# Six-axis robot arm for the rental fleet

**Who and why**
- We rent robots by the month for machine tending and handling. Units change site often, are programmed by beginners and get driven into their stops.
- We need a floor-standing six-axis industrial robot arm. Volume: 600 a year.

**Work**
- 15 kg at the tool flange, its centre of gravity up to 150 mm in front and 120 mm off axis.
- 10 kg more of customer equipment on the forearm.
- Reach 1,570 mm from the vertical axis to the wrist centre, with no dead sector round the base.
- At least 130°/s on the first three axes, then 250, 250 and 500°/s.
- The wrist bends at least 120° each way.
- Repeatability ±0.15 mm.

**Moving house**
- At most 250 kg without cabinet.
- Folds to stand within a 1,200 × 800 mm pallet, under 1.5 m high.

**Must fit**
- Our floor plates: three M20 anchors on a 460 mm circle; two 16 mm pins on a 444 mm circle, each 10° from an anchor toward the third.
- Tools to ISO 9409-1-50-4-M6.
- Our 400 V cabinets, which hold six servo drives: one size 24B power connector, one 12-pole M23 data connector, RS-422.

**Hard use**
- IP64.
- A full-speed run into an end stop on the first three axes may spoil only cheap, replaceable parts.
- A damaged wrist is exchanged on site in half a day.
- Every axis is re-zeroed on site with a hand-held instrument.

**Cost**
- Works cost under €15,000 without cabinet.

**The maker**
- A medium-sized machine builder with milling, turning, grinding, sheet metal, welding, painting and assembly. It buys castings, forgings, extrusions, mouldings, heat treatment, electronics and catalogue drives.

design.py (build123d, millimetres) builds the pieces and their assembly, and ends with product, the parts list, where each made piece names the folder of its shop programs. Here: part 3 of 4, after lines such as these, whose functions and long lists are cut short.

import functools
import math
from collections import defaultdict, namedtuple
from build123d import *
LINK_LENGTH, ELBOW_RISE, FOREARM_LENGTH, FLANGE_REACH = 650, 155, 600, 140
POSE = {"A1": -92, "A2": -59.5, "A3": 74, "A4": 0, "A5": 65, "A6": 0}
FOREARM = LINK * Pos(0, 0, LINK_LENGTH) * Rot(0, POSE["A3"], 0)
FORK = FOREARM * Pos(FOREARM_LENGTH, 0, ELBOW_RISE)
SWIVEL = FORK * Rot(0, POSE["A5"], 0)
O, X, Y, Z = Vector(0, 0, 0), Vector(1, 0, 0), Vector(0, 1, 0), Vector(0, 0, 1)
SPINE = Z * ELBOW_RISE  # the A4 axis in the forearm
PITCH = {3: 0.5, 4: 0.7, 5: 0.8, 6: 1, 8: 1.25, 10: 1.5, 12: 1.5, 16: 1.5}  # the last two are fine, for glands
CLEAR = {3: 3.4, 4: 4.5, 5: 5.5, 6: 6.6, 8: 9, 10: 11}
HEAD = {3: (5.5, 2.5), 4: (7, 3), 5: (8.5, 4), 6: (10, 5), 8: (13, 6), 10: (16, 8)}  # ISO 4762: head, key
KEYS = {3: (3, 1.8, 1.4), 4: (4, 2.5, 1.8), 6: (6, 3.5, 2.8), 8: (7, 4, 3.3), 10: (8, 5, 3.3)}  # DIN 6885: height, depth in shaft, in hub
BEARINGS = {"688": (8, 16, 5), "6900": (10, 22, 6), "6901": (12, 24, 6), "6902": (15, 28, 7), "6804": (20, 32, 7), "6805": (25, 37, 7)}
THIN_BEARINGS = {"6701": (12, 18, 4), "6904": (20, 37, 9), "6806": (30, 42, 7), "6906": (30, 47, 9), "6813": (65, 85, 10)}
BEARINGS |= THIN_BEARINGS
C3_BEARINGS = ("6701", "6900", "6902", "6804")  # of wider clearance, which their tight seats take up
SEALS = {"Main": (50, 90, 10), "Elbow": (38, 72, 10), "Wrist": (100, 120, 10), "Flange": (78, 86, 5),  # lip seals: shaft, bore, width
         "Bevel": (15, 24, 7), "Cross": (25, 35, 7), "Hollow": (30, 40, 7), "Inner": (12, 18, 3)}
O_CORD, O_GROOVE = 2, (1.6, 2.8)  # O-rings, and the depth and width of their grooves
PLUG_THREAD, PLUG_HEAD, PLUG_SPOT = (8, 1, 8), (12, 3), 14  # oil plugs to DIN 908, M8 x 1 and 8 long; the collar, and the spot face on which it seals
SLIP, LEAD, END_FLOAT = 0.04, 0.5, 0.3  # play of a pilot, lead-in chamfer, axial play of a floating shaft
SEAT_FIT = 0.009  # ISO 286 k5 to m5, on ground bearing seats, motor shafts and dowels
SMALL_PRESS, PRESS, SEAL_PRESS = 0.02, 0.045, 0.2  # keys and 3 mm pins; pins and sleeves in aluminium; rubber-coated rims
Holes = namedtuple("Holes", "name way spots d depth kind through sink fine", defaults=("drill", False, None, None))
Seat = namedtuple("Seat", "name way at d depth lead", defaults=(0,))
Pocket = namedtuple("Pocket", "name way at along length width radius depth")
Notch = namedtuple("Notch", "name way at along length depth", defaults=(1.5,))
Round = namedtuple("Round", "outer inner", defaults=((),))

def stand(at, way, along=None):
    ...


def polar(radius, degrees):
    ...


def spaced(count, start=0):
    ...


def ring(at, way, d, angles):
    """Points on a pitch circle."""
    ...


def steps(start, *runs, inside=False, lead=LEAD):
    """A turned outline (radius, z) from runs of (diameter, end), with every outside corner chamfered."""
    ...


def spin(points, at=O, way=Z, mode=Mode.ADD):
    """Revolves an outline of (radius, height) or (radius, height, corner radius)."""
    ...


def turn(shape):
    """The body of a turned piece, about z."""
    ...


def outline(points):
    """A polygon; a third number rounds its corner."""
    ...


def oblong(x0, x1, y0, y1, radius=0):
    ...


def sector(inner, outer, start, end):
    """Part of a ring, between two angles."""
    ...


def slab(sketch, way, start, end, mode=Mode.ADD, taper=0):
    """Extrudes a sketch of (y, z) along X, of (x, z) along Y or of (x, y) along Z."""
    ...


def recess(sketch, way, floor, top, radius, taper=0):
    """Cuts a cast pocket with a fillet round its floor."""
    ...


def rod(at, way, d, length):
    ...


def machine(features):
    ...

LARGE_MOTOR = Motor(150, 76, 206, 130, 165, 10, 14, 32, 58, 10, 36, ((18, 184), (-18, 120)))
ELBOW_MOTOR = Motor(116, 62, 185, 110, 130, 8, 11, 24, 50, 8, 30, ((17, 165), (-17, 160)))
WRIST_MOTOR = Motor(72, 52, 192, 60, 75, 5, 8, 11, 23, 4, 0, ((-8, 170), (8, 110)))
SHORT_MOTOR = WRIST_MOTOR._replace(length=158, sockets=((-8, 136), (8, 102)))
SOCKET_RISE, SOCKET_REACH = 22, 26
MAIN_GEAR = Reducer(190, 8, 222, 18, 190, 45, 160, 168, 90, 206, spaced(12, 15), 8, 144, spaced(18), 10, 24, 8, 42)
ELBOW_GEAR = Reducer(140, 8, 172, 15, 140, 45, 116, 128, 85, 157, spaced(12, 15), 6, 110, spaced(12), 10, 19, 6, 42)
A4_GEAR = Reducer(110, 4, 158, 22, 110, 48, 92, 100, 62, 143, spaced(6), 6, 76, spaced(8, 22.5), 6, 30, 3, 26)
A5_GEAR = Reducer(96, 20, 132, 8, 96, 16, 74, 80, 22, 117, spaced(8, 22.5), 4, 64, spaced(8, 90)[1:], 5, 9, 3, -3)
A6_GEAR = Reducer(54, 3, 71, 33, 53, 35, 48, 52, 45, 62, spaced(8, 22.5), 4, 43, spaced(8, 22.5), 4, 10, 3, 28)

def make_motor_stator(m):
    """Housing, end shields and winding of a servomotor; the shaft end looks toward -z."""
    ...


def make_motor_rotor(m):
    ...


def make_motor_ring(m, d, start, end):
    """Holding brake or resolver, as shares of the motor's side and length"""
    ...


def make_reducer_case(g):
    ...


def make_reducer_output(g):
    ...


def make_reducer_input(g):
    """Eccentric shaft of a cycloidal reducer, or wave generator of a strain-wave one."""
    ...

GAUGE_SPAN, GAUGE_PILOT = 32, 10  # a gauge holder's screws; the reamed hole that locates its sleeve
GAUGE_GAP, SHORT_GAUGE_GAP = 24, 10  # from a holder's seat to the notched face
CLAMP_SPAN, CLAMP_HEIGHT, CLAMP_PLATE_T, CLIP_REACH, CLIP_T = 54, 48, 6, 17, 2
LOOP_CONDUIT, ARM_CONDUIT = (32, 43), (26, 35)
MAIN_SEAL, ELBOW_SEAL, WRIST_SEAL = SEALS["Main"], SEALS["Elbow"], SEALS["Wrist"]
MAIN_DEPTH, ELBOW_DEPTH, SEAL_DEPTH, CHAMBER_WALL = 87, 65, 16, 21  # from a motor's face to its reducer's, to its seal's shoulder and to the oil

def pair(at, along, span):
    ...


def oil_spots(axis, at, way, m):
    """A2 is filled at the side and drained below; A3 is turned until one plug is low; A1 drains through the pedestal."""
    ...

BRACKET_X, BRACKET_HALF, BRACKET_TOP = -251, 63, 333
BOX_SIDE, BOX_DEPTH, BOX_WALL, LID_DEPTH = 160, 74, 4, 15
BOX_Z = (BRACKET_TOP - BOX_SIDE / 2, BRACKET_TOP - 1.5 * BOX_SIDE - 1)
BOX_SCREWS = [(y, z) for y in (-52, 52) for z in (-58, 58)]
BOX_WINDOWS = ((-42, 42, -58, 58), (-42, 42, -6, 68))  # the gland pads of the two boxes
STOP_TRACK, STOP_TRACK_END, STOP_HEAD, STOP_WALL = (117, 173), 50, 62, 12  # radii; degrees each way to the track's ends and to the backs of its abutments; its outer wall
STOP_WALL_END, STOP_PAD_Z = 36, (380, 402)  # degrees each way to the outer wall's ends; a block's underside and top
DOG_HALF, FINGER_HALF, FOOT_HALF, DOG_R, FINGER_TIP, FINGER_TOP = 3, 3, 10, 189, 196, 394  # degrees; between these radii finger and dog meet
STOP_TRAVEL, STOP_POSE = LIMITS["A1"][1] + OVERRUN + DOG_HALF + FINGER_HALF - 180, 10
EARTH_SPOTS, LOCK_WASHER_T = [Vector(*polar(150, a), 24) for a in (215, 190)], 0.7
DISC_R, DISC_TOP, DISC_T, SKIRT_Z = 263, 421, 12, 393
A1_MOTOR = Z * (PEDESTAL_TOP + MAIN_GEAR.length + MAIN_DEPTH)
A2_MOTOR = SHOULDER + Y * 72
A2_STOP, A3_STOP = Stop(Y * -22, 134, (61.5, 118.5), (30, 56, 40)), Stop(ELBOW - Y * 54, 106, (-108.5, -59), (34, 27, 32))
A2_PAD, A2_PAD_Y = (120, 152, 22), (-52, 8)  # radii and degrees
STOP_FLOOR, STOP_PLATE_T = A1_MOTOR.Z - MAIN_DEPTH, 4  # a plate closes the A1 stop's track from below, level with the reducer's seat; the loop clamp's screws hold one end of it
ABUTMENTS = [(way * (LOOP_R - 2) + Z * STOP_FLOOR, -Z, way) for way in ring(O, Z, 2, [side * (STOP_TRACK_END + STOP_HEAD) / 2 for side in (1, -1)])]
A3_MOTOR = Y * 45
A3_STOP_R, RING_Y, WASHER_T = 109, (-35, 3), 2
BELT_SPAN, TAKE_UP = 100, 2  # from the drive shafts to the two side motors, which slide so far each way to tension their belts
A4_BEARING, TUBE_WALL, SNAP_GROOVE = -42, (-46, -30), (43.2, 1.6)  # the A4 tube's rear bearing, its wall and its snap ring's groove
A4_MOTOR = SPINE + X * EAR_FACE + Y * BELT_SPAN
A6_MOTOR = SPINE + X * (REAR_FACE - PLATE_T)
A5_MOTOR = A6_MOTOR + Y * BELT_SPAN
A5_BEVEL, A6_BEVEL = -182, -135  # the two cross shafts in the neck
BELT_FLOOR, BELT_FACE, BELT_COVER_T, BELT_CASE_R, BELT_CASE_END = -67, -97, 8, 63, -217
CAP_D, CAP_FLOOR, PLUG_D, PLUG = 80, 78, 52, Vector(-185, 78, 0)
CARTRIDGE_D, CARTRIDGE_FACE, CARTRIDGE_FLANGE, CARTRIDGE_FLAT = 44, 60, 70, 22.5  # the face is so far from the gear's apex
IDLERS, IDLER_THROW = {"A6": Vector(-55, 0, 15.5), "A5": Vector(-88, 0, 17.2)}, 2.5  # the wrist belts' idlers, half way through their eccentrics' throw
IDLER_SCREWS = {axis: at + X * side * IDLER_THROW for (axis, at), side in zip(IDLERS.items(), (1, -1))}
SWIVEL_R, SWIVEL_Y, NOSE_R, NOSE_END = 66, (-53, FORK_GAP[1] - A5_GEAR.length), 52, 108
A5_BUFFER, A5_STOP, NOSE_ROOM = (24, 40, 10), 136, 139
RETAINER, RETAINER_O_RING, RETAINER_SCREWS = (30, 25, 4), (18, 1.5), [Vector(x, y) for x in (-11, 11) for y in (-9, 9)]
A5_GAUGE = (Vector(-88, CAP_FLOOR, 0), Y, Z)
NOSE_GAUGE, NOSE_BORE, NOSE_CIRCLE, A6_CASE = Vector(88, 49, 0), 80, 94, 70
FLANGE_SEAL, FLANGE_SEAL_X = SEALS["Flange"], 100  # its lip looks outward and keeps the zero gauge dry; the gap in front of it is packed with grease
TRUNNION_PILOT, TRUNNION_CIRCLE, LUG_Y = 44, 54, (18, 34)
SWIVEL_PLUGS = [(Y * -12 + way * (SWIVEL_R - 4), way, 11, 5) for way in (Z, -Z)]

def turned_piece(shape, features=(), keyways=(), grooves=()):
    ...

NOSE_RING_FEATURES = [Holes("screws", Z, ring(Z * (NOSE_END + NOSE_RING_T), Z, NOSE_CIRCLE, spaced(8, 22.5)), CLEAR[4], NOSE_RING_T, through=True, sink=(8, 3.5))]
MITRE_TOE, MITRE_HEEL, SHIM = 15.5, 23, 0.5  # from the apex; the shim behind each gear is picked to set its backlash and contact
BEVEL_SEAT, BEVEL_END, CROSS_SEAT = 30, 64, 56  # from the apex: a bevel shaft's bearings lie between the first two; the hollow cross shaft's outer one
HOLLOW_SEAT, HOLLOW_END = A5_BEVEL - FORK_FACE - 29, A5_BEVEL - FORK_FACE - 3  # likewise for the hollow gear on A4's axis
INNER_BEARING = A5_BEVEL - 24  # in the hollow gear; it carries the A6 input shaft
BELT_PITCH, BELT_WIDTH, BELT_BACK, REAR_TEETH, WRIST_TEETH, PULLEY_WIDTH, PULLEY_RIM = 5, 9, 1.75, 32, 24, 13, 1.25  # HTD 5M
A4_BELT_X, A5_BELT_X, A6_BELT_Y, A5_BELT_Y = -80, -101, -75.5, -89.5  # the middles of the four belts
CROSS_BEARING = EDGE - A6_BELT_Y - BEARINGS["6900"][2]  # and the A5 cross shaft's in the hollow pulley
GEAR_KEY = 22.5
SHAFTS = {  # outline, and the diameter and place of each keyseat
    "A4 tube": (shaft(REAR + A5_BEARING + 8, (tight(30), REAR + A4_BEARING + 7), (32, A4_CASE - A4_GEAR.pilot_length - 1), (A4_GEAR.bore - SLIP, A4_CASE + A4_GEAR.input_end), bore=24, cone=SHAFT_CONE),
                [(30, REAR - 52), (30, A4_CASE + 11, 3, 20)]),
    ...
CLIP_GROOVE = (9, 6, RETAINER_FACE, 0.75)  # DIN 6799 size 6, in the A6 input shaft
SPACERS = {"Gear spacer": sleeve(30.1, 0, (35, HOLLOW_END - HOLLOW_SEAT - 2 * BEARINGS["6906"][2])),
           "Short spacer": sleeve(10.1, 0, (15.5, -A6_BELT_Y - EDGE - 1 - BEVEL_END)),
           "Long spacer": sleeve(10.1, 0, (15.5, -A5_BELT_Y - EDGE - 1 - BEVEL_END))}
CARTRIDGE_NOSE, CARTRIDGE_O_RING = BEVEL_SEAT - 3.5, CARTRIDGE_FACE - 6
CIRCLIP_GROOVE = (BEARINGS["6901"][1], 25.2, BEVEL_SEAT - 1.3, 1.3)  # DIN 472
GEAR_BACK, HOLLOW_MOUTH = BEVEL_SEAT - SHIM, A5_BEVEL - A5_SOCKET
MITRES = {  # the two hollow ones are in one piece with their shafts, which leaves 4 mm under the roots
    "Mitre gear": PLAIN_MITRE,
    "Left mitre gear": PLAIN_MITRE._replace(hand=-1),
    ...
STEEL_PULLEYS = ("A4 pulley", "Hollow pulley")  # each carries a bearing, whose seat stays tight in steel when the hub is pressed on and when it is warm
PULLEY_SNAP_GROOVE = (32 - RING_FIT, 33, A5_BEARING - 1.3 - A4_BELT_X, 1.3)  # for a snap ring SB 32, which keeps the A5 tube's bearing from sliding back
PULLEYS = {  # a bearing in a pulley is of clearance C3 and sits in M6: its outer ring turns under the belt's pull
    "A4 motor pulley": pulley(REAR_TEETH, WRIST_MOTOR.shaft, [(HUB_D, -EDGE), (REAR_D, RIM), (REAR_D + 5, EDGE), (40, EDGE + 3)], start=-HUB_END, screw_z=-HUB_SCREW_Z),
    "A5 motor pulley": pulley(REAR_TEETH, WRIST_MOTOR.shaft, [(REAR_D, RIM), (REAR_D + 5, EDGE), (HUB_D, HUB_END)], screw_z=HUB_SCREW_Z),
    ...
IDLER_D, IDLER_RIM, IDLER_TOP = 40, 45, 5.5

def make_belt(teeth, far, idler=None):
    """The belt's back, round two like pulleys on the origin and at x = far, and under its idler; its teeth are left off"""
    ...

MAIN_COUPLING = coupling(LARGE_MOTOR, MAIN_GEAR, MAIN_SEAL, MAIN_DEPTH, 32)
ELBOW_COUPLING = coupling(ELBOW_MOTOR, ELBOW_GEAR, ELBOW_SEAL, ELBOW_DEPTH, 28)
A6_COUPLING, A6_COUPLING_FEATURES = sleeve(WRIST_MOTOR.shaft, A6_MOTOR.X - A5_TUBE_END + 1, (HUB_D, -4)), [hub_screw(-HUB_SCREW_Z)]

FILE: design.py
# ---------------------------------------------------------------- stops and zero gauges
NOTCH_PIN_LENGTH = A5_GAUGE[0].Y - GAUGE_GAP - LUG_Y[1]
NOTCH_PIN = Round(steps(-14, (8.03, 0), (15, NOTCH_PIN_LENGTH), lead=1))  # 8 s6
NOTCH_PIN_FEATURES = [Notch("zero notch", Z, Z * NOTCH_PIN_LENGTH, X, 17)]
STOP_RADII, FOOT_TOP = (STOP_TRACK[0] + 1, STOP_TRACK[1] - 1), DISC_TOP - DISC_T - 2
STOP_PLATE_SCREWS = [pair(at, across, CLAMP_SPAN) for at, _, across in ABUTMENTS]
BUFFER_PLATE, HOLDER = 5, (46, 22, 5)
HOLDER_FEATURES = [Holes("cartridge", Z, [Z * HOLDER[2]], GAUGE_PILOT, HOLDER[2], "ream", True), Holes("screws", Z, pair(Z * HOLDER[2], X, GAUGE_SPAN), CLEAR[4], HOLDER[2], through=True)]
GAUGE_THREAD, GAUGE_TOP, SLEEVE_TOP, SPRING_SEAT, COLLAR_Z, PIN_TOP = (12, 1), 16, 10.5, 1, 7.5, 12.2
TIP_LENGTH, TIP_CLEAR, PIN_IN_TIP = 6, 1, 2.8  # at rest the tip stands 1 clear of the notched face
GAUGE_COLLAR = Round(steps(COLLAR_Z, (6.97, PIN_TOP), lead=0.3), steps(COLLAR_Z, (3 - SMALL_PRESS, PIN_TOP), lead=0))
GAUGE_TIP = Round([(0.3, -TIP_LENGTH), (2.3, 2.4 - TIP_LENGTH), (2.3, -0.2), (2.1, 0)], steps(-TIP_LENGTH, (0, -3.5), (2.8, -3), (3 - SMALL_PRESS, 0), lead=0))
GAUGE_CAP = Round(steps(HOLDER[2], (21, GAUGE_TOP), lead=1), steps(HOLDER[2], (GAUGE_THREAD[0], 11), (11, 13), (0, GAUGE_TOP), inside=True, lead=0))
GAUGE_CAP_FEATURES = [Pocket("slot", Z, Z * GAUGE_TOP, X, 15, 2, 1, 1.2)]
# 0.19 N/mm: 0.4 N at rest and 0.8 N with the tip in its notch, which a dial gauge's 1.5 N overcomes
SPRING = dict(wire=0.3, outer=4.5, active_coils=6, free_length=8.5, fitted_length=COLLAR_Z - SPRING_SEAT)


def sleeve_end(gap):
    return TIP_LENGTH + TIP_CLEAR - gap


def gauge_sleeve(gap):
    """It is located in the casting's reamed hole, and guides the pin down to its tip with 0.02 of play."""
    end = sleeve_end(gap)
    return Round(steps(end, (GAUGE_PILOT - 0.03, 0), (GAUGE_PILOT + PRESS, HOLDER[2]), (GAUGE_THREAD[0], SLEEVE_TOP)), steps(end, (3.02, SPRING_SEAT), (7, SLEEVE_TOP), inside=True, lead=0))


def make_notch_pin():
    return turned_piece(NOTCH_PIN, NOTCH_PIN_FEATURES)


def stop_outlines():
    """The foot, and the foot with its finger, which reaches out under the track's wall."""
    foot = sector(*STOP_RADII, -FOOT_HALF, FOOT_HALF)
    whole = (foot + sector(STOP_RADII[0], FINGER_TIP, -FINGER_HALF, FINGER_HALF)).face()
    whole = whole.fillet_2d(10.5, whole.vertices().sort_by_distance(X * STOP_RADII[1])[:2])
    return [shape.fillet_2d(1, [v for v in shape.vertices() if v.X > FINGER_TIP - 1 or abs(v.Y) > 20]) for shape in (foot, whole)]


def make_trailing_stop():
    foot, whole = stop_outlines()
    with BuildPart() as stop:
        slab(whole, Z, STOP_FLOOR, FINGER_TOP)
        slab(foot, Z, FINGER_TOP, FOOT_TOP)
    return stop.part


def stop_plate_outline():
    shape = sector(MAIN_GEAR.flange / 2 + 2, STOP_TRACK[1] + STOP_WALL, -STOP_HEAD, STOP_HEAD)
    return shape.fillet_2d(4, shape.vertices())


def make_stop_plate():
    with BuildPart() as plate:
        slab(stop_plate_outline(), Z, STOP_FLOOR - STOP_PLATE_T, STOP_FLOOR)
        machine([Holes("screws", Z, spots, CLEAR[6], STOP_PLATE_T, through=True) for spots in STOP_PLATE_SCREWS])
    return plate.part


def make_stop_pad(inner, outer, angle, height):
    """A straight block, drawn as it lies in its curved track."""
    with BuildPart() as pad:
        slab(sector(inner, outer, 0, angle), Z, 0, height)
    return pad.part


def make_buffer(width, length, thickness):
    with BuildPart() as buffer:
        with BuildSketch():
            RectangleRounded(width, length, 3)
        extrude(amount=thickness)
        machine([Holes("screw", Z, [Z * thickness], CLEAR[6], thickness, through=True, sink=(11, thickness - BUFFER_PLATE))])
    return buffer.part


def make_a5_buffer():
    with BuildPart() as pad:
        with BuildSketch():
            RectangleRounded(*A5_BUFFER[:2], 2)
        extrude(amount=A5_BUFFER[2])
    return pad.part


def make_gauge_holder():
    with BuildPart() as holder:
        with BuildSketch():
            RectangleRounded(*HOLDER[:2], 5)
        extrude(amount=HOLDER[2])
        machine(HOLDER_FEATURES)
    return holder.part


def make_gauge_sleeve():
    return turned_piece(gauge_sleeve(GAUGE_GAP))


def make_short_gauge_sleeve():
    return turned_piece(gauge_sleeve(SHORT_GAUGE_GAP))


def make_gauge_collar():
    return turned_piece(GAUGE_COLLAR)


def make_gauge_tip():
    return turned_piece(GAUGE_TIP)


def make_gauge_cap():
    return turned_piece(GAUGE_CAP, GAUGE_CAP_FEATURES)


def make_tube(bore, d, length, lead=0):
    return turned_piece(Round(steps(0, (d, length), lead=lead), steps(0, (bore, length), lead=0)))


def make_gauge_spring():
    return make_tube(SPRING["outer"] - 2 * SPRING["wire"], SPRING["outer"], SPRING["fitted_length"])


# ---------------------------------------------------------------- junction boxes; z points out of the lid, y up
BOX_FLOOR, GLAND_FLOOR, BOARD_Z, SOCKET_Z, BOX_EARTH, SIGNAL_EARTH = 5, 8, 34, 40, Vector(18, 64, 20), Vector(24, 8, 0)
# Each cable enters by an EMC gland, which grips it, seals it and joins its screen to the earthed box all round: place, cable, thread
POWER_ENTRIES = [(Vector(32 * (k % 2) - 5, 18 * (k - 2.5), 0), d, 16) for k, d in enumerate((8.5, 8.5, 7.8, 7, 7, 7))]
EARTH_ENTRY = (Vector(-31, -27, 0), 3.5, 12)
SIGNAL_ENTRIES = [(Vector(13 * (k - 2.5), 56 - 26 * (k % 2), 0), 5.2, 12) for k in range(6)]
GLANDS = {12: (15, 16.7, 22), 16: (19, 21.2, 25)}  # EN 62444: across flats, cap nut, height
LID_SPOTS = [Vector(x, y, 0) for x in (-70, 70) for y in (-70, 70)]
BOARD = (-60, 60, -73, -7)
BOARD_SPOTS = [Vector(x, y, 0) for x, y in ((-55, -20), (55, -20), (-36, -68), (36, -68), (4, -36))]
RESOLVER_PLUGS_X = [15 * (k - 2.5) for k in range(6)]
POWER_SOCKET, DATA_SOCKET = Vector(-BOX_SIDE / 2, 0, SOCKET_Z), Vector(BOX_SIDE / 2, 30, SOCKET_Z)
POWER_SCREWS = [Vector(0, y, z) for y in (-65, 65) for z in (-16, 16)]  # size 24B bulkhead housing: holes 130 x 32, cut-out 112 x 35
DATA_SCREWS = ring(O, X, 28, spaced(4, 45))  # M23 square flange

BOX_FEATURES = [Holes("lid screws", Z, [p + Z * BOX_DEPTH for p in LID_SPOTS], 5, 10, "tap"),
                Holes("bracket screws", -Z, [Vector(*p) for p in BOX_SCREWS], CLEAR[5], BOX_FLOOR, through=True)]


def gland_holes(entries):
    return [Holes(f"M{size} glands", -Z, [at for at, _, own in entries if own == size], size, GLAND_FLOOR, "tap", True) for size in sorted({e[2] for e in entries})]


POWER_BOX_FEATURES = [*BOX_FEATURES, *gland_holes([*POWER_ENTRIES, EARTH_ENTRY]), Holes("earth screw", Z, [BOX_EARTH], 6, 12, "tap"),
                      Pocket("socket cut-out", -X, POWER_SOCKET, Y, 112, 35, 5, 10), Holes("socket screws", -X, [POWER_SOCKET + p for p in POWER_SCREWS], 4, 9, "tap")]
SIGNAL_BOX_FEATURES = [*BOX_FEATURES, *gland_holes(SIGNAL_ENTRIES), Holes("earth screw", -Z, [SIGNAL_EARTH], 6, 12, "tap"),
                       Holes("board screws", Z, [p + Z * BOARD_Z for p in BOARD_SPOTS], 3, 8, "tap"),
                       Seat("socket hole", X, DATA_SOCKET, 20, 11), Holes("socket screws", X, [DATA_SOCKET + p for p in DATA_SCREWS], 3, 6, "tap")]
LID_FEATURES = [Holes("screws", Z, [p + Z * LID_DEPTH for p in LID_SPOTS], CLEAR[5], LID_DEPTH, through=True, sink=(10, 7))]


@functools.cache
def box_casting(signal):
    half, boss = BOX_SIDE / 2, 6.5 if signal else 7.5
    with BuildPart() as box:
        slab(oblong(-half, half, -half, half, 6), Z, BOX_DEPTH, 0, taper=1)
        recess(oblong(BOX_WALL - half, half - BOX_WALL, BOX_WALL - half, half - BOX_WALL, 6), Z, BOX_FLOOR, BOX_DEPTH, 3, taper=1.5)
        for p in LID_SPOTS:
            slab(Pos(p * (76.5 - boss) / abs(p.X)) * oblong(-boss, boss, -boss, boss, 3), Z, BOX_DEPTH, 2, taper=-1.2)
        slab(oblong(*BOX_WINDOWS[signal], 12), Z, GLAND_FLOOR, 2, taper=-10)
        if signal:
            slab(oblong(half - 3, half, DATA_SOCKET.Y - 17, DATA_SOCKET.Y + 17), Z, SOCKET_Z - 17, BOX_DEPTH)
            slab(oblong(half - 9, half - 3, DATA_SOCKET.Y - 17, DATA_SOCKET.Y + 17, 2), Z, BOX_DEPTH, 2, taper=-1.2)
            for p in BOARD_SPOTS:
                spin([(0, 2), (5, 2), (3.5, BOARD_Z), (0, BOARD_Z)], p)
        else:
            slab(oblong(-half, 3 - half, -72, 72), Z, SOCKET_Z - 24, BOX_DEPTH)
            slab(oblong(3 - half, 8 - half, -68, 68), Z, BOX_DEPTH, 2, taper=-1.2)
            slab(oblong(half - 3, half + 14, 64, 71, 2), Z, BOX_DEPTH, 28, taper=1)  # a lug at the far corner
        spin([(0, 2 - BOX_EARTH.Z), (8, 2 - BOX_EARTH.Z), (7, 0), (0, 0)], SIGNAL_EARTH + Z * BOX_EARTH.Z if signal else BOX_EARTH)
    return box.part


def make_power_box():
    with BuildPart() as box:
        add(box_casting(False))
        machine(POWER_BOX_FEATURES)
    return box.part


def make_signal_box():
    with BuildPart() as box:
        add(box_casting(True))
        machine(SIGNAL_BOX_FEATURES)
    return box.part


@functools.cache
def box_lid_casting():
    half = BOX_SIDE / 2
    with BuildPart() as lid:
        slab(oblong(-half, half, -half, half, 6), Z, 0, LID_DEPTH, taper=2)
        fillet(lid.faces().sort_by(Axis.Z)[-1].edges(), 2.5)
        for p in LID_SPOTS:  # a stud beside each screw; it is sunk flush, so that the lid lies flat to be faced
            spin([(2, 0), (3, -1.2), (4, -1.2), (5.5, 0)], Vector(p.X, math.copysign(55, p.Y), LID_DEPTH), mode=Mode.SUBTRACT)
        recess(oblong(BOX_WALL - half, half - BOX_WALL, BOX_WALL - half, half - BOX_WALL, 42), Z, LID_DEPTH - BOX_WALL, 0, 3, taper=3)
    return lid.part


def make_box_lid():
    with BuildPart() as lid:
        add(box_lid_casting())
        machine(LID_FEATURES)
    return lid.part


# Soft pieces, cut from sheet: thickness, outline, windows and (centre, diameter) of holes. Washers and spacers keep the foam's squeeze at a third.
Cutting = namedtuple("Cutting", "thickness outline windows holes", defaults=((), ()))
LID_GAP, ENTRY_GAP, ENTRY_SEAL = 1, 4, (BRACKET_HALF, 79, 6)


def corners(u, v, radius):
    return [(x * u, y * v, radius) for x, y in ((1, 1), (-1, 1), (-1, -1), (1, -1))]


def entry_seal(toward, x0, x1, y0, y1):
    """It sticks to its box and closes the four screw holes. The two seals butt on each other, and together go round the bracket's window."""
    window = [(x, y, 12) for x, y in ((x0, y0), (x1, y0), (x1, y1), (x0, y1))]
    edge = [(x, toward * (BOX_Z[0] - BOX_Z[1]) / 2, 1) if y * toward > 0 else (x, y, radius) for x, y, radius in corners(*ENTRY_SEAL)]
    return Cutting(1.5 * ENTRY_GAP, edge, [window], [(Vector(*p), 9.6) for p in BOX_SCREWS])


LID_WINDOW = [(x * c - y * s, x * s + y * c, 2) for c, s in ((1, 0), (0, 1), (-1, 0), (0, -1)) for x, y in ((75, 62), (62, 62), (62, 75))]
CUTTINGS = {"Lid gasket": Cutting(1.5 * LID_GAP, corners(BOX_SIDE / 2, BOX_SIDE / 2, 6), [LID_WINDOW], [(p, 8.7) for p in LID_SPOTS]),
            "Power entry seal": entry_seal(-1, *BOX_WINDOWS[0]),
            "Signal entry seal": entry_seal(1, *BOX_WINDOWS[1])}


def cutting(name):
    c = CUTTINGS[name]
    with BuildPart() as piece:
        with BuildSketch():
            add(outline(c.outline))
            for window in c.windows:
                add(outline(window), mode=Mode.SUBTRACT)
            for at, d in c.holes:
                with Locations(at):
                    Circle(d / 2, mode=Mode.SUBTRACT)
        extrude(amount=c.thickness)
    return piece.part


def make_lid_gasket():
    return cutting("Lid gasket")


def make_power_entry_seal():
    return cutting("Power entry seal")


def make_signal_entry_seal():
    return cutting("Signal entry seal")


def make_resolver_board():
    with BuildPart() as board:
        slab(oblong(*BOARD), Z, 0, 1.6)
        add([rod(p, Z, 3.2, 2) for p in BOARD_SPOTS], mode=Mode.SUBTRACT)
    return board.part


# ---------------------------------------------------------------- other bought parts
@functools.cache
def make_screw(d, length):
    head, key = HEAD[d]
    with BuildPart() as screw:
        spin([(0, -length), (0.4 * d, -length), (d / 2, 0.1 * d - length), (d / 2, 0), (head / 2, 0), (head / 2, 0.9 * d), (head / 2 - 0.1 * d, d), (0, d)])
        with BuildSketch(Plane.XY.offset(d)):
            RegularPolygon(key / 2, 6, major_radius=False)
        extrude(amount=-0.55 * d, mode=Mode.SUBTRACT)
    return screw.part


def make_socketed(points, key, depth=3):
    """A screw from its outline, top first."""
    with BuildPart() as screw:
        spin([(0, points[0][1]), *points, (0, points[-1][1])])
        with BuildSketch(Plane.XY.offset(points[0][1])):
            RegularPolygon(key / 2, 6, major_radius=False)
        extrude(amount=-min(key, depth), mode=Mode.SUBTRACT)
    return screw.part


def make_button_screw(length):
    return make_socketed([(2.2, 2.75), (4.75, 1.4, 1), (4.75, 0), (2.5, 0), (2.5, -length)], 3, 2)


def make_set_screw(d, length):
    return make_socketed([(d / 2, 0), (d / 2, 0.12 * d - length), (0.38 * d, -length)], d / 2)


def make_bearing_ring(size, outer):
    d, big, width = BEARINGS[size]
    split, shield, mid = d / 2 + 0.16 * (big - d) + 0.03 * outer, big / 2 - 0.12 * (big - d), width / 2
    track = [(split, mid - 1), (split - 0.5, mid), (split, mid + 1)]
    with BuildPart() as part:
        if outer:
            spin([*steps(0, (big, width), lead=0.3)[::-1], (shield, 0), (shield, 0.3), (split, 0.3), *track, (split, width - 0.3), (shield, width - 0.3), (shield, width)])
        else:
            spin([*steps(0, (d, width), inside=True, lead=0.3)[::-1], (split, 0), *track, (split, width)])
    return part.part


def make_shaft_seal(d, bore, width):
    """Its lip is drawn as it lies on the shaft."""
    r, big, t = d / 2, (bore + SEAL_PRESS) / 2, min(2, (bore - d) / 5, width / 3.5)
    with BuildPart() as seal:
        spin([(r + t / 4, 0), (big, 0), (big, width), (big - t, width), (big - t, t), (r + 1.25 * t, t), (r + 1.25 * t, width - t / 2), (r + t / 2, width - t / 2), (r, width - t), (r, width - 1.5 * t)])
    return seal.part


def make_o_ring(bore, cord):
    with BuildPart() as seal:
        Torus((bore + cord) / 2, cord / 2)
    return seal.part


def make_key(width, length):
    """Its underside lies on the origin and its back looks along +x."""
    with BuildPart() as key:
        with BuildSketch(Plane.YZ):
            SlotOverall(length, width, rotation=90)
        extrude(amount=KEYS[width][0])
    return key.part


def make_circlip(bore, d, thickness, mouth):
    with BuildPart() as clip:
        add(make_tube(bore, d, thickness))
        slab(oblong(0, d, -mouth / 2, mouth / 2), Z, 0, thickness, Mode.SUBTRACT)
    return clip.part


def make_access_plug():
    return turned_piece(Round(steps(-8, (PLUG_D + SEAL_PRESS, 0), lead=1), steps(-8, (PLUG_D - 5, -2), (0, 0), lead=0)))


def make_motor_socket():
    """A swivelling angle socket; its mouth looks along +x."""
    with BuildPart() as socket:
        turn(Round(steps(-6, (16, 0), (27, 5), (24, SOCKET_RISE + 13), lead=1.5)))
        add(rod(Z * SOCKET_RISE, X, 22, SOCKET_REACH))
    return socket.part


def make_conduit_clamp(bore):
    """Its two halves close round the conduit; they are drawn as one"""
    with BuildPart() as clamp:
        slab(oblong(-34, 34, 0, CLAMP_HEIGHT, 2), Y, -11, 11)
        add(rod(Vector(0, -11, CLAMP_HEIGHT / 2), Y, bore, 22), mode=Mode.SUBTRACT)
        machine([Holes("screws", Z, pair(Z * CLAMP_HEIGHT, X, CLAMP_SPAN), CLEAR[6], CLAMP_HEIGHT, through=True, sink=(11, 8))])
    return clamp.part


def clip_height(bore):
    return bore / 2 + CLIP_T


def make_cable_clip(bore):
    with BuildPart() as clip:
        slab(oblong(0, CLIP_REACH + 7, -6, 6), Z, 0, CLIP_T)
        for d, mode in ((bore + 2 * CLIP_T - 0.1, Mode.ADD), (bore, Mode.SUBTRACT)):
            add(rod(Vector(0, -6, clip_height(bore)), Y, d, 12), mode=mode)
        add(rod(X * CLIP_REACH, Z, CLEAR[5], CLIP_T), mode=Mode.SUBTRACT)
    return clip.part


def make_gland(size, cable):
    flats, nut, height = GLANDS[size]
    with BuildPart() as gland:
        with BuildSketch():
            RegularPolygon(flats / 2, 6, major_radius=False)
        extrude(amount=3.5)
        spin([(0, -GLAND_FLOOR), (size / 2, -GLAND_FLOOR), (size / 2, 1), (0.4 * flats, 3.5), (0.4 * flats, 5.5), (nut / 2, 5.5), (nut / 2, height - 6), (0.4 * flats, height), (0, height)])
        Hole(cable / 2)
    return gland.part


def make_rating_plate():
    with BuildPart() as plate:
        with BuildSketch():
            RectangleRounded(11, 56, 2)
        extrude(amount=0.5)
    return plate.part


def make_power_socket():
    with BuildPart() as socket:
        slab(oblong(-70, 70, -21.5, 21.5, 4), Z, 0, 4)
        slab(oblong(-60, 60, -20, 20, 5), Z, 4, 28)
        slab(oblong(-54, 54, -16.5, 16.5, 5), Z, -10, 0)
        add([rod(Vector(p.Y, p.Z), Z, CLEAR[4], 4) for p in POWER_SCREWS], mode=Mode.SUBTRACT)
    return socket.part


def make_power_hood():
    with BuildPart() as hood:
        slab(outline([(-60, 28), (60, 28), (60, 104, 10), (-60, 104, 4)]), Y, -21.5, 21.5)
        fillet([e for e in hood.edges() if abs(e.center().Y) > 21 and e.center().Z > 29], 3)
        spin([(0, 55), *steps(55, (36, 68), (33, 82), lead=2), (0, 82)], Z * 83, -X)
        for side in (1, -1):  # the locking stirrup
            slab(outline([(-30, 30, 5), (70, 30, 5), (70, 50, 5), (-30, 46, 5)]), Y, side * 21, side * 25)
            add(rod(Z * 38 + Y * 24 * side, Y * side, 9, 4))
            for z in range(70, 95, 6):  # grip ribs
                slab(oblong(-46, 46, z, z + 2.5, 1), Y, side * 21, side * 22.3)
        slab(oblong(69.5, 73, 34, 46, 1), Y, -25, 25)
    return hood.part


def make_data_socket():
    with BuildPart() as socket:
        slab(oblong(-13, 13, -13, 13, 3), Z, 0, 3)
        turn(Round(steps(-10, (19.8, 8), (22, 22)), steps(-10, (0, 10), (18, 22), lead=0)))
        add([rod(p, Z, 3.2, 3) for p in ring(O, Z, 28, spaced(4, 45))], mode=Mode.SUBTRACT)
    return socket.part


# ---------------------------------------------------------------- parts list, places and order of assembly
ORANGE, BLACK = "#e8620f paint", "#1d1d1f paint"
PIECES, SHAPES, PLACES, BODIES, JOINS, ORDER = {}, {}, defaultdict(list), defaultdict(list), [], []
DRIVES = {}  # for each axis: the copies that its drive, its reducer and its sockets are named by


def made(names, material, finish, **more):
    for name in names:
        folder = name.lower().replace(" ", "_")
        PIECES[name], SHAPES[name] = {"folder": folder, "material": material, "finish": finish, **more}, globals()["make_" + folder]


def bought(name, what, maker, *sizes, **more):
    PIECES[name], SHAPES[name] = {"bought": what, **more}, functools.partial(maker, *sizes)
    return name


def thread(d, start, end, male=False, pitch=None):
    return {"male": male, "d": d, "pitch": pitch or PITCH[d], "from": start, "to": end}


def aim(frame, way):
    return (frame * Pos(way)).position - frame.position


def spot(frame, *at):
    return (frame * Pos(*at)).position


def place(piece, body, where):
    PLACES[piece].append(where)
    BODIES[body].append(name := f"{piece}-{len(PLACES[piece])}")
    return name


def put(order, names, frame, way, travel):
    order.append({"put": names, "from": aim(frame, way), "travel": travel})


def fit(order, piece, body, where, way=Z, travel=40, press=None):
    """One copy, brought in along one of its own axes."""
    put(order, [name := place(piece, body, where)], where, way, travel)
    if press:
        JOINS.append([name, press, "press"])
    return name


def lead_in(order, names, frame, *moves):
    order.append({"put": names, "path": [aim(frame, move) for move in moves]})


def group(order, name, bench):
    order.append({"group": name, "steps": bench})
    return ["@" + name]


def screw(order, d, length, body, frame, spots, way, travel=0, aside=None):
    """A set of screws; "aside" gives each one's way in from the side, where something stands over its head."""
    piece = bought(f"Screw M{d}x{length}", f"ISO4762 M{d}x{length}", make_screw, d, length, finish="zinc steel" if (d, length) in BARE_SCREWS else ORANGE)
    names = [place(piece, body, frame * stand(p, way)) for p in spots]
    if aside:
        for name, p in zip(names, spots):
            lead_in(order, [name], frame, way * (travel or length + 2), aside(p))
    else:
        put(order, names, frame, way, travel or length + 2)


def set_screw(order, d, length, body, where):
    fit(order, bought(f"Set screw M{d}x{length}", f"ISO4026 M{d}x{length}", make_set_screw, d, length), body, where, Z, length + 2)


def bearing(order, size, inner_body, outer_body, where, way, shaft_copy, housing, travel=40):
    rings = [place(f"Bearing {size} {side}", body, where) for side, body in (("inner", inner_body), ("outer", outer_body))]
    # The inner ring is pressed. An outer ring that stands still is only pushed into its H7 seat, where a shoulder, clip or retainer holds it or it floats
    JOINS.extend([name, seat, "press"] for name, seat in zip(rings, (shaft_copy, housing)) if seat)
    put(order, rings, where, way, travel)


def key(order, body, where, shaft_copy, d, z, width=3, length=8):
    return fit(order, f"Key {width}x{length}", body, where * Pos(d / 2 - KEYS[width][1], 0, z), X, 6, shaft_copy)


def slip_key(order, body, where, shaft_copy, d, z, way_in):
    """A key that comes in along its shaft, where a bore lies round its seat."""
    JOINS.append([name := place("Key 3x8", body, where * Pos(d / 2 - KEYS[3][1], 0, z)), shaft_copy, "press"])
    lead_in(order, [name], where, X * 2.5, way_in)


# Screws are of class 10.9 (12.9 on the reducers) and go in with thread locker; blanking plugs with thread sealant.
# The reducers' screws have 2.5 d of thread or more in the castings, and are tightened to 37 N m (M8), 15 N m (M6) and 4.5 N m (M4); M10 to 73 N m.
# Metal joints that close a gear or belt chamber are coated with flange sealant.
BARE_SCREWS = {(10, 30), (8, 25), (5, 16), (5, 12), (3, 8), (3, 10), (6, 50), (6, 60), (6, 14), (5, 10), (3, 16)}  # the others are painted with the arm


def list_parts():
    made(["Base"], "ductile iron", ORANGE)
    made(["Column", "Cable cover", "Link arm", "Forearm", "Fork", "Swivel"], "aluminium A356", ORANGE)  # heat treated to T6 before machining
    made(["Power box", "Signal box", "Box lid"], "aluminium A356", BLACK)
    made(["Base shell"], "structural steel S355", BLACK)
    made(["Lid gasket", "Power entry seal", "Signal entry seal"], "foam", "black rubber")  # closed-cell EPDM
    made(["A5 buffer"], "TPU", "black rubber")
    made(["Bearing retainer"], "aluminium 6061-T6", ORANGE)
    made(["Fork cartridge", "Swivel cartridge", "Idler"], "aluminium 6061-T6", "aluminium")
    made(["Belt hatch"], "aluminium 5052-H32", ORANGE)
    made(["Nut plate", "Stop plate", "Link clamp plate"], "structural steel S355", "zinc steel")
    made(["Arm clamp plate"], "structural steel S355", ORANGE)
    made(["Motor plate", "Belt cover", "Wrist adapter", "Wrist barrel", "Cheek cap", "Nose ring", "Gauge holder"], "aluminium 6061-T6", ORANGE)
    made(["Gauge cap"], "aluminium 6061-T6", ORANGE, threads=[thread(12, Z * HOLDER[2], Z * 11, pitch=1)])
    made(["Gauge sleeve", "Short gauge sleeve"], "stainless steel 303", "stainless steel", threads=[thread(12, Z * HOLDER[2], Z * SLEEVE_TOP, True, 1)])
    made(["Gauge collar", "Gauge tip", "Notch pin"], "stainless steel 303", "stainless steel")
    made(["Gauge spring"], "spring steel", "spring steel")
    made([*SHAFTS, *SPACERS, "Trunnion", "A6 coupling", "Short eccentric", "Long eccentric"], "steel C45", "steel")
    made(["Main coupling", "Elbow coupling", "Seal ring", *MITRES], "alloy steel 42CrMo4", "steel")
    made(["Tool flange", "Trailing stop"], "alloy steel 42CrMo4", "blackened steel")
    made([name for name in PULLEYS if name not in STEEL_PULLEYS], "aluminium 7075-T6", "aluminium")
    made(STEEL_PULLEYS, "steel C45", "blackened steel")
    made(["Resolver board"], "FR4", "green")
    # Ratings, ratios and masses of motors and reducers are estimates from the axes' speeds and loads.
    for size, m, what, grams in (("Large", LARGE_MOTOR, "AC servomotor 400 V 2.8 kW, 9 N m at 3000 rpm", 14000),
                                 ("Elbow", ELBOW_MOTOR, "AC servomotor 400 V 1.3 kW, 4 N m at 3000 rpm", 8000),
                                 ("Wrist", WRIST_MOTOR, "AC servomotor 400 V 0.5 kW, 0.9 N m at 5500 rpm", 3300),
                                 ("Short", SHORT_MOTOR, "AC servomotor 400 V 0.47 kW, 0.9 N m at 5000 rpm", 2900)):
        what += ", with 24 V holding brake, resolver and thermistor"
        bought(f"{size} motor stator", what, make_motor_stator, m, finish="#28282b paint", grams=0.66 * grams)
        bought(f"{size} motor rotor", what, make_motor_rotor, m, finish="steel", grams=0.25 * grams)
        bought(f"{size} motor brake", what, make_motor_ring, m, 0.64, 0.62, 0.76, finish="blackened steel", grams=0.07 * grams)
        bought(f"{size} motor resolver", what, make_motor_ring, m, 0.45, 0.84, 0.94, finish="copper", grams=0.02 * grams)
    for size, g, what, grams in (("Main", MAIN_GEAR, "cycloidal reducer 119:1, 900 N m, with angular output bearings", 14000),
                                 ("Elbow", ELBOW_GEAR, "cycloidal reducer 119:1, 400 N m, with angular output bearings", 7500),
                                 ("A4", A4_GEAR, "sealed, greased strain wave reducer size 25, 100:1, hollow shaft, with crossed-roller bearing", 3600),
                                 ("A5", A5_GEAR, "sealed, greased strain wave reducer size 25, 100:1, with crossed-roller bearing", 1800),
                                 ("A6", A6_GEAR, "sealed, greased strain wave reducer size 20, 50:1, with crossed-roller bearing", 950)):
        taps = [thread(g.out_screw, p, p - Z * (2 * g.out_screw + 3)) for p in ring(Z * g.length, Z, g.out_circle, g.out_angles) if g is not A4_GEAR]
        bought(f"{size} reducer case", what, make_reducer_case, g, finish=ORANGE, material="steel", grams=0.44 * grams)
        bought(f"{size} reducer output", what, make_reducer_output, g, finish="steel", material="steel", grams=0.5 * grams, threads=taps)
        bought(f"{size} reducer input", what, make_reducer_input, g, finish="steel", material="steel", grams=0.06 * grams)
    for size, sizes in BEARINGS.items():
        for outer, side in enumerate(("inner", "outer")):
            what = "thin-section ball bearing {}-2RS{} {}x{}x{}".format(size, " C3" * (size in C3_BEARINGS), *sizes) if size in (*THIN_BEARINGS, *C3_BEARINGS) else f"BEARING {size}"
            bought(f"Bearing {size} {side}", what, make_bearing_ring, size, outer, finish="steel")
    rubber = dict(finish="black rubber", material="rubber NBR")
    for name, seal in SEALS.items():
        bought(f"{name} shaft seal", "radial shaft seal {}x{}x{}".format(*seal), make_shaft_seal, *seal, finish="black rubber", material="rubber FKM")
    for name, d in (("Main", MAIN_GEAR.pilot), ("Elbow", ELBOW_GEAR.pilot), ("Cartridge", CARTRIDGE_D)):
        bought(f"{name} O-ring", f"ORING {d - 2 * O_GROOVE[0]:g}x{O_CORD}", make_o_ring, d - 2 * O_GROOVE[0], O_CORD, **rubber)
    bought("Retainer O-ring", "ORING {}x{}".format(*RETAINER_O_RING), make_o_ring, *RETAINER_O_RING, **rubber)
    for bore, d in ((10, 16), (25, 30), (30, 36)):
        bought(f"Shim {bore}", f"shim ring {bore}x{d}x{SHIM}", make_tube, bore + 0.1, d, SHIM, finish="steel", material="spring steel")
    for width, length in ((3, 8), (3, 12), (3, 20), (4, 12), (6, 28), (8, 32)):
        bought(f"Key {width}x{length}", f"parallel key DIN 6885 A {width}x{KEYS[width][0]}x{length}", make_key, width, length, finish="steel", material="steel C45")
    for name, gap in (("Gauge pin", GAUGE_GAP), ("Short gauge pin", SHORT_GAUGE_GAP)):
        length = round(PIN_TOP - sleeve_end(gap) + PIN_IN_TIP)
        bought(name, f"ISO2338 3x{length}", make_tube, 0, 3, length, 0.3)
    for name, length in (("Dowel", 18), ("Long dowel", 40)):
        bought(name, f"ISO2338 5x{length}", make_tube, 0, 5 + SEAT_FIT, length, LEAD, finish=ORANGE)
    for name, stop in (("A2 buffer", A2_STOP), ("A3 buffer", A3_STOP)):
        bought(name, "polyurethane buffer block {}x{}x{}, 95 Shore A, bonded to a steel plate".format(*stop.buffer), make_buffer, *stop.buffer, finish="black rubber", material="TPU")
    for name, size, pad in (("Stop pad", "52x22x70", (STOP_TRACK[0] + 2, STOP_TRACK[1] - 2, STOP_TRACK_END - STOP_TRAVEL - FOOT_HALF, STOP_PAD_Z[1] - STOP_PAD_Z[0])),
                            ("A2 stop pad", "32x60x52", (*A2_PAD, A2_PAD_Y[1] - A2_PAD_Y[0]))):
        bought(name, f"polyurethane buffer block {size}, 95 Shore A", make_stop_pad, *pad, finish="black rubber", material="TPU")
    bought("Link washer", "ISO7089 M10", make_tube, 10.5, 20, WASHER_T, finish=ORANGE)  # 300 HV; they spread 50 kN to 230 MPa on the casting
    bought("Rating plate", "self-adhesive aluminium rating plate 56x11", make_rating_plate, finish="aluminium", material="aluminium")
    bought("Access plug", f"rubber-coated end cap {PLUG_D}x8", make_access_plug, **rubber)
    clip = dict(finish="blackened steel", material="spring steel", flexible=True)
    bought("Circlip", "circlip DIN 472 24x1.2", make_circlip, 20, CIRCLIP_GROOVE[1], 1.2, 4, **clip)
    bought("Snap ring", "snap ring for bores SB 42", make_circlip, 38.6, SNAP_GROOVE[0], 1.5, 8, **clip)
    bought("Small snap ring", "snap ring for bores SB 32", make_circlip, 28.8, PULLEY_SNAP_GROOVE[1], 1.2, 7, **clip)
    bought("E-clip", "DIN6799 6", make_circlip, CLIP_GROOVE[1], 12, 0.7, 5.3, flexible=True)
    (d, pitch, length), (collar, height) = PLUG_THREAD, PLUG_HEAD
    bought("Oil plug", f"collared screw plug DIN 908 M{d}x{pitch} with captive sealing ring", make_socketed, [(collar / 2, height), (collar / 2, 0), (d / 2, 0), (d / 2, -length)], 4,
           finish=ORANGE, material="steel", threads=[thread(d, O, -Z * length, True, pitch)])
    for length in (25, 40):
        bought(f"Idler screw M5x{length}", f"ISO7380 M5x{length}", make_button_screw, length, finish="zinc steel")
    bought("Post screw", "ISO10642 M8x20", make_socketed, [(8.9, 0), (4, -4.9), (4, -20)], 5, finish="zinc steel")  # they stand 8 proud, for the user's mounting plate
    bought("Lid washer", "small washer ISO 7092 M5", make_tube, 5.3, 9, LID_GAP, finish="zinc steel", material="steel")
    bought("Box spacer", "spacer sleeve 5.3x10x4", make_tube, 5.3, 10, ENTRY_GAP, finish="zinc steel", material="steel")
    bought("Earth screw", "ISO4762 M6x12", make_screw, 6, 12, finish="zinc steel")
    bought("Earth lock washer", "serrated lock washer DIN 6798 A 6.4", make_tube, 6.4, 11, LOCK_WASHER_T, finish="zinc steel", material="spring steel")
    bought("Motor socket", "swivelling angle socket for M23 power or M17 signal plugs", make_motor_socket, finish="#4a4a4c paint", material="zinc", grams=70)
    bought("Power socket", "heavy-duty connector 24B with flange gasket, 46 contacts and earth, 500 V 16 A", make_power_socket, finish="#8d9194 paint", material="aluminium", grams=330)
    bought("Power hood", "heavy-duty connector 24B with flange gasket, 46 contacts and earth, 500 V 16 A", make_power_hood, finish="#8d9194 paint", material="aluminium", grams=420)
    bought("Data socket", "M23 flange socket with O-ring, 12 poles", make_data_socket, finish="nickel", material="zinc", grams=45)
    for name, (size, bore) in (("Conduit clamp", LOOP_CONDUIT), ("Arm clamp", ARM_CONDUIT)):
        bought(name, f"split conduit clamp NW {size}", make_conduit_clamp, bore, finish="black plastic", material="PA6")


def fit_reducer(order, axis, size, bodies, where, way=Z, clocks=(0, 0, 0)):
    """Case, output and input go in as one unit, each turned as its body stands."""
    names = [place(f"{size} reducer {part}", body, where * Rot(0, 0, clock)) for part, body, clock in zip(("case", "output", "input"), bodies, clocks)]
    DRIVES[axis + " gear"], unit = [names[2], names[0 if axis == "A5" else 1]], names
    if size in ("Main", "Elbow"):
        o_ring = place(f"{size} O-ring", bodies[0], where * Pos(0, 0, -4))
        unit = group(order, axis + " reducer", [{"put": names}, {"put": [o_ring], "in_place": "opened"}])
    put(order, unit, where, way, 60)
    return names


# axis: size, motor, body, its face, and how the resolver and the power socket are swivelled
MOTORS = {"A1": ("Large", LARGE_MOTOR, "column", stand(A1_MOTOR, Z), (25, -10)),
          "A2": ("Large", LARGE_MOTOR, "column", stand(A2_MOTOR, Y), (170, 180)),
          "A3": ("Elbow", ELBOW_MOTOR, "forearm", FOREARM * stand(A3_MOTOR, Y, Z), (48, 52)),
          "A4": ("Wrist", WRIST_MOTOR, "forearm", FOREARM * stand(A4_MOTOR, X, -Z), (48, 70)),
          "A5": ("Short", SHORT_MOTOR, "forearm", FOREARM * stand(A5_MOTOR, -X), (110, 107)),
          "A6": ("Wrist", WRIST_MOTOR, "forearm", FOREARM * stand(A6_MOTOR, -X), (110, 70))}


def socket_place(axis, k):
    _, m, _, where, swivel = MOTORS[axis]
    return where * stand(Vector(m.sockets[k][0], m.side / 2, m.sockets[k][1]), Y) * Rot(0, 0, swivel[k])


def fit_motor(order, axis, rotor_body, on_shaft, shift=Location()):
    """A side motor's belt goes on before its screws: with its spigot out of the slot, the motor swings in by 3.5 mm."""
    size, m, body, where, _ = MOTORS[axis]
    names = [place(f"{size} motor {part}", rotor_body if part == "rotor" else body, where) for part in ("stator", "rotor", "brake", "resolver")]
    DRIVES[axis], bench = names[:2], [{"put": names}]
    DRIVES[axis + " sockets"] = [fit(bench, "Motor socket", body, socket_place(axis, k), Z, 12, names[0]) for k in (0, 1)]  # they come screwed to the motor
    hub = fit(bench, on_shaft, rotor_body, where * shift, aim(shift, -Z), 70)
    if size in ("Large", "Elbow"):
        JOINS.append([hub, names[1], "press"])  # a transition fit that slides on warm: the key drives it, and it is shut in between motor and reducer
        seat = (MAIN_COUPLING if size == "Large" else ELBOW_COUPLING).seat
        key(bench, rotor_body, where, hub, 2 * seat.at.X, seat.at.Z, round(seat.width), seat.length)
    else:
        (hole,) = PULLEYS[on_shaft].features if on_shaft in PULLEYS else A6_COUPLING_FEATURES
        set_screw(bench, 4, 5, rotor_body, where * shift * stand(hole.spots[0], hole.way))
    put(order, group(order, axis + " motor", bench), where, Z, 140 if size in ("Large", "Elbow") else 40)
    if axis == "A4":
        fit_rear_belt(order, A4_BELT_X)
    screw(order, m.screw, 22 if on_shaft in PULLEYS else {10: 30, 8: 25, 5: 16}[m.screw], body, where, ring(Z * m.flange, Z, m.circle, spaced(4, 45)), Z, m.length + 20)


def fit_chamber(order, axis, size, casting):
    _, m, body, where, _ = MOTORS[axis]
    seal = MAIN_SEAL if size == "Main" else ELBOW_SEAL
    fit(order, f"{size} shaft seal", body, where * stand(Z * (seal[2] - SEAL_DEPTH), -Z), -Z, 20, casting)
    for p in oil_spots(axis, O, Z, m):
        fit(order, "Oil plug", body, where * Rot(0, 0, 90 * (axis == "A3")) * Pos(p), Z, 12)


def fit_wrist_plugs(order, body, frame, ports):
    for at, way, *_ in ports:
        fit(order, "Oil plug", body, frame * stand(at, way), Z, 35)


def fit_gauge(order, axis, body, frame, at, way, along):
    where, bench, plunger = frame * stand(at, way, along), [], []
    kind, end = ("Short gauge", sleeve_end(SHORT_GAUGE_GAP)) if axis == "A6" else ("Gauge", sleeve_end(GAUGE_GAP))
    holder = fit(bench, "Gauge holder", body, where)
    fit(bench, f"{kind} sleeve", body, where, Z, 25, holder)
    fit(bench, "Gauge spring", body, where * Pos(0, 0, SPRING_SEAT), Z, 20)
    pin = fit(plunger, f"{kind} pin", body, where * Pos(0, 0, end - PIN_IN_TIP))
    fit(plunger, "Gauge tip", body, where * Pos(0, 0, end), -Z, 10, pin)
    put(bench, group(bench, axis + " gauge pin", plunger), where, -Z, 35)
    fit(bench, "Gauge collar", body, where, Z, 10, pin)
    fit(bench, "Gauge cap", body, where, Z, 10)
    put(order, group(order, axis + " gauge", bench), where, Z, 30)
    screw(order, 4, 12, body, where, pair(Z * HOLDER[2], X, GAUGE_SPAN), Z)


def fit_clamp(order, piece, body, frame, seat, lift=0, side=0, length=50):
    """With a lift, it comes in so far off its seat, from the side that lies so many degrees round A1."""
    where, out = frame * stand(*seat), aim(stand(*seat).inverse(), Vector(*polar(280, side)))
    if lift:
        lead_in(order, [place(piece, body, where)], where, Z * lift, out)
    else:
        fit(order, piece, body, where, Z, 30)
    screw(order, 6, length, body, where, pair(Z * (CLAMP_HEIGHT - 8), X, CLAMP_SPAN), Z, length + 9, lift and (lambda p: out))


def fit_clip(order, body, frame, seat, bore):
    where = frame * stand(*seat)
    fit(order, bought(f"Cable clip {bore}", f"rubber-lined P-clip DIN 3016, {bore} x 12", make_cable_clip, bore, finish="black rubber", material="steel"), body, where, Z, 10)
    screw(order, 5, 12, body, where, [Vector(CLIP_REACH, 0, CLIP_T)], Z)


def fit_seal(order, size, body, where, back, housing):
    """Pressed in as far as z = back, with its open side toward the oil at -z."""
    fit(order, f"{size} shaft seal", body, where * stand(Z * back, -Z), Z, 40, housing)


def fit_gear(order, piece, body, where, shaft_copy, travel=20):
    fit(order, "Shim 10", body, where * Pos(0, 0, GEAR_BACK), -Z, travel)
    key(order, body, where, shaft_copy, 10, GEAR_KEY)
    DRIVES[body + " mitre"] = fit(order, piece, body, where, -Z, travel, shaft_copy)

def fit_cartridge(order, piece, length, body, housing_body, where, belt=None):
    """A bevel shaft with bearings, seal, gear and pulley, pressed together on the bench; "where" stands on the gear's apex."""
    bench, core = [], []
    housing = fit(bench, piece, housing_body, where)
    name = fit(core, f"{length} bevel shaft", body, where)
    bearing(core, "6901", body, housing_body, where * Pos(0, 0, BEVEL_END - 6), Z, name, housing)
    put(bench, group(bench, body, core), where, -Z, 75)
    fit_seal(bench, "Bevel", housing_body, where, BEVEL_SEAT + 16, housing)
    bearing(bench, "6901", body, housing_body, where * Pos(0, 0, BEVEL_SEAT), -Z, name, housing)
    JOINS.append([fit(bench, "Circlip", housing_body, where * stand(Z * BEVEL_SEAT, -Z)), housing, "snap"])
    fit_gear(bench, "Mitre gear", body, where, name)
    if belt:
        fit(bench, f"{length} spacer", body, where * Pos(0, 0, BEVEL_END))
    key(bench, body, where, name, *SHAFTS[f"{length} bevel shaft"][1][1])
    if belt:
        DRIVES[body + " pulley"] = fit(bench, "Wrist pulley", body, where * stand(-Z * belt, -Z), -Z, 30, name)
    bench.append({"put": [place("Cartridge O-ring", housing_body, where * Pos(0, 0, CARTRIDGE_O_RING))], "in_place": "opened"})
    put(order, group(order, body + " cartridge", bench), where, Z, 100)


def fit_rear_belt(order, x):
    piece = bought("Rear belt", f"toothed belt HTD {2 * BELT_SPAN + BELT_PITCH * REAR_TEETH}-5M-{BELT_WIDTH}", make_belt, REAR_TEETH, BELT_SPAN, finish="black rubber", material="rubber CR")
    order.append({"put": [place(piece, "forearm", FOREARM * stand(SPINE + X * x, X))], "in_place": "wound"})


def fit_wrist_belt(order, axis, y, far, length, post, screw_length):
    """The belt slides slack over its pulleys' rimless sides; then its idler is set against its back."""
    at, body, bench = IDLERS[axis], axis + " idler", []
    piece = bought(f"{axis} wrist belt", f"toothed belt HTD {length}-5M-{BELT_WIDTH}", make_belt, WRIST_TEETH, far, Vector(at.X, at.Z), finish="black rubber", material="rubber CR")
    fit(order, piece, "fork", FORK * stand(Y * y, -Y))
    where = FORK * stand(at + Y * y, -Y, (IDLER_SCREWS[axis] - at).normalized())
    DRIVES[body], pin = fit(bench, "Idler", body, where), place(post, "fork", where)
    bearing(bench, "6902", "fork", body, where * Pos(0, 0, -3.5), Z, pin, DRIVES[body])
    put(bench, [pin], where, -Z, 20)
    lead_in(order, group(order, body, bench), FORK, Y * -1.1, Z * 3, Y * -40)
    fit(order, f"Idler screw M5x{screw_length}", "fork", where * Pos(IDLER_THROW, 0, IDLER_TOP), Z, screw_length + 2)


def build_swivel():
    order, nose = [], SWIVEL * stand(O, X)
    swivel = fit(order, "Swivel", "swivel", SWIVEL)
    fit(order, "Notch pin", "swivel", SWIVEL * stand(Vector(A5_GAUGE[0].X, LUG_Y[1], 0), Y), Z, 20, swivel)
    fit_cartridge(order, "Swivel cartridge", "Long", "A6 input", "swivel", nose)
    fit_reducer(order, "A6", "A6", ("swivel", "flange", "A6 input"), nose * Pos(0, 0, A6_CASE))
    screw(order, 4, 50, "swivel", nose, ring(Z * (A6_CASE + A6_GEAR.flange_length - 3), Z, A6_GEAR.case_circle, A6_GEAR.case_angles), Z)
    fit(order, "Flange shaft seal", "swivel", nose * Pos(0, 0, FLANGE_SEAL_X), Z, 20, swivel)
    fit(order, "Nose ring", "swivel", nose)
    screw(order, 4, 12, "swivel", nose, [p - Z * 3.5 for p in NOSE_RING_FEATURES[0].spots], Z)
    fit(order, "Tool flange", "flange", nose, Z, 45)
    screw(order, 4, 30, "flange", nose, ring(Z * (FLANGE_REACH - 4.5), Z, A6_GEAR.out_circle, A6_GEAR.out_angles), Z)
    side = SWIVEL * stand(Y * SWIVEL_Y[1], Y)
    fit_reducer(order, "A5", "A5", ("swivel", "fork", "A5 input"), side, Z, (0, -POSE["A5"], -POSE["A5"]))
    screw(order, 4, 16, "swivel", side, ring(Z * (A5_GEAR.flange_length - 3), Z, A5_GEAR.case_circle, A5_GEAR.case_angles), Z)
    fit_gauge(order, "A6", "swivel", SWIVEL, NOSE_GAUGE, Y, Z)
    fit_wrist_plugs(order, "swivel", SWIVEL, SWIVEL_PLUGS)
    return order


def build_trunnion():
    """Every press ends on a shoulder of the shaft, whose other end is backed up."""
    order, core, where, body = [], [], SWIVEL * stand(O, -Y), "A6 cross shaft"
    trunnion = fit(order, "Trunnion", "swivel", where)
    bearing(order, "6813", "swivel", "fork", where * Pos(0, 0, -BELT_FLOOR - 10), -Z, trunnion, "Fork-1")
    fit_seal(order, "Cross", "swivel", where, BEVEL_SEAT + 16, trunnion)
    DRIVES[body + " mitre"] = tube = fit(core, "Hollow cross shaft", body, where)
    fit(core, "Shim 25", body, where * Pos(0, 0, GEAR_BACK), Z, 50)
    bearing(core, "6805", body, "swivel", where * Pos(0, 0, BEVEL_SEAT), Z, tube, trunnion, 50)
    put(order, group(order, body, core), where, -Z, 50)
    bearing(order, "6904", body, "swivel", where * Pos(0, 0, CROSS_SEAT), Z, tube, trunnion)
    (seat,), core, across = MITRES["Hollow cross shaft"].keyseats, [], FORK * stand(O, -Y)
    slip_key(order, body, where, tube, 2 * seat.at.X, seat.at.Z, Z * 20)
    DRIVES[body + " pulley"] = wheel = fit(order, "Hollow pulley", body, where * stand(-Z * A6_BELT_Y, -Z), -Z, 20, tube)
    bearing(order, "6900", "A5 input", body, across * Pos(0, 0, CROSS_BEARING), Z, "A5 cross shaft-1", wheel)
    cross = fit(order, "A5 cross shaft", "A5 input", across, -Z, 90)
    fit(order, "Inner shaft seal", body, where * stand(Z * (MITRE_TOE + 3.5), -Z), Z, 65, tube)
    for seat in SHAFTS["A5 cross shaft"][1]:
        key(order, "A5 input", across, cross, *seat)
    DRIVES["A5 input pulley"] = fit(order, "Wrist pulley", "A5 input", across * stand(-Z * A5_BELT_Y, -Z), -Z, 25, cross)
    return order


def build_wrist_input(fork):
    """The hollow gear of A5 with its bearings, and in it the input shaft of A6 with its gear."""
    order, core, spine, where = [], [], FORK * stand(O, X), FORK * stand(X * A5_BEVEL, -X)
    DRIVES["A5 drive mitre"] = hollow = fit(order, "Hollow mitre gear", "A5 drive", where)
    fit(order, "Shim 30", "A5 drive", where * Pos(0, 0, HOLLOW_SEAT - SHIM), Z, 70)
    bearing(order, "6906", "A5 drive", "fork", where * Pos(0, 0, HOLLOW_SEAT), Z, hollow, fork, 70)
    fit(order, "Gear spacer", "A5 drive", where * Pos(0, 0, HOLLOW_SEAT + 9), Z, 60)
    bearing(order, "6906", "A5 drive", "fork", where * Pos(0, 0, HOLLOW_END - 9), Z, hollow, fork, 50)
    inner = fit(core, "A6 input shaft", "A6 drive", spine)
    bearing(core, "6701", "A6 drive", "A5 drive", spine * Pos(0, 0, INNER_BEARING), Z, inner, None, 110)  # it floats in the hollow gear
    put(order, group(order, "A6 input shaft", core), where, -Z, 40)
    fit(order, "Inner shaft seal", "A5 drive", where * stand(Z * (MITRE_TOE + 3.5), -Z), Z, 105, hollow)
    fit_gear(order, "Left mitre gear", "A6 drive", FORK * stand(X * A6_BEVEL, -X), inner, 70)
    return order
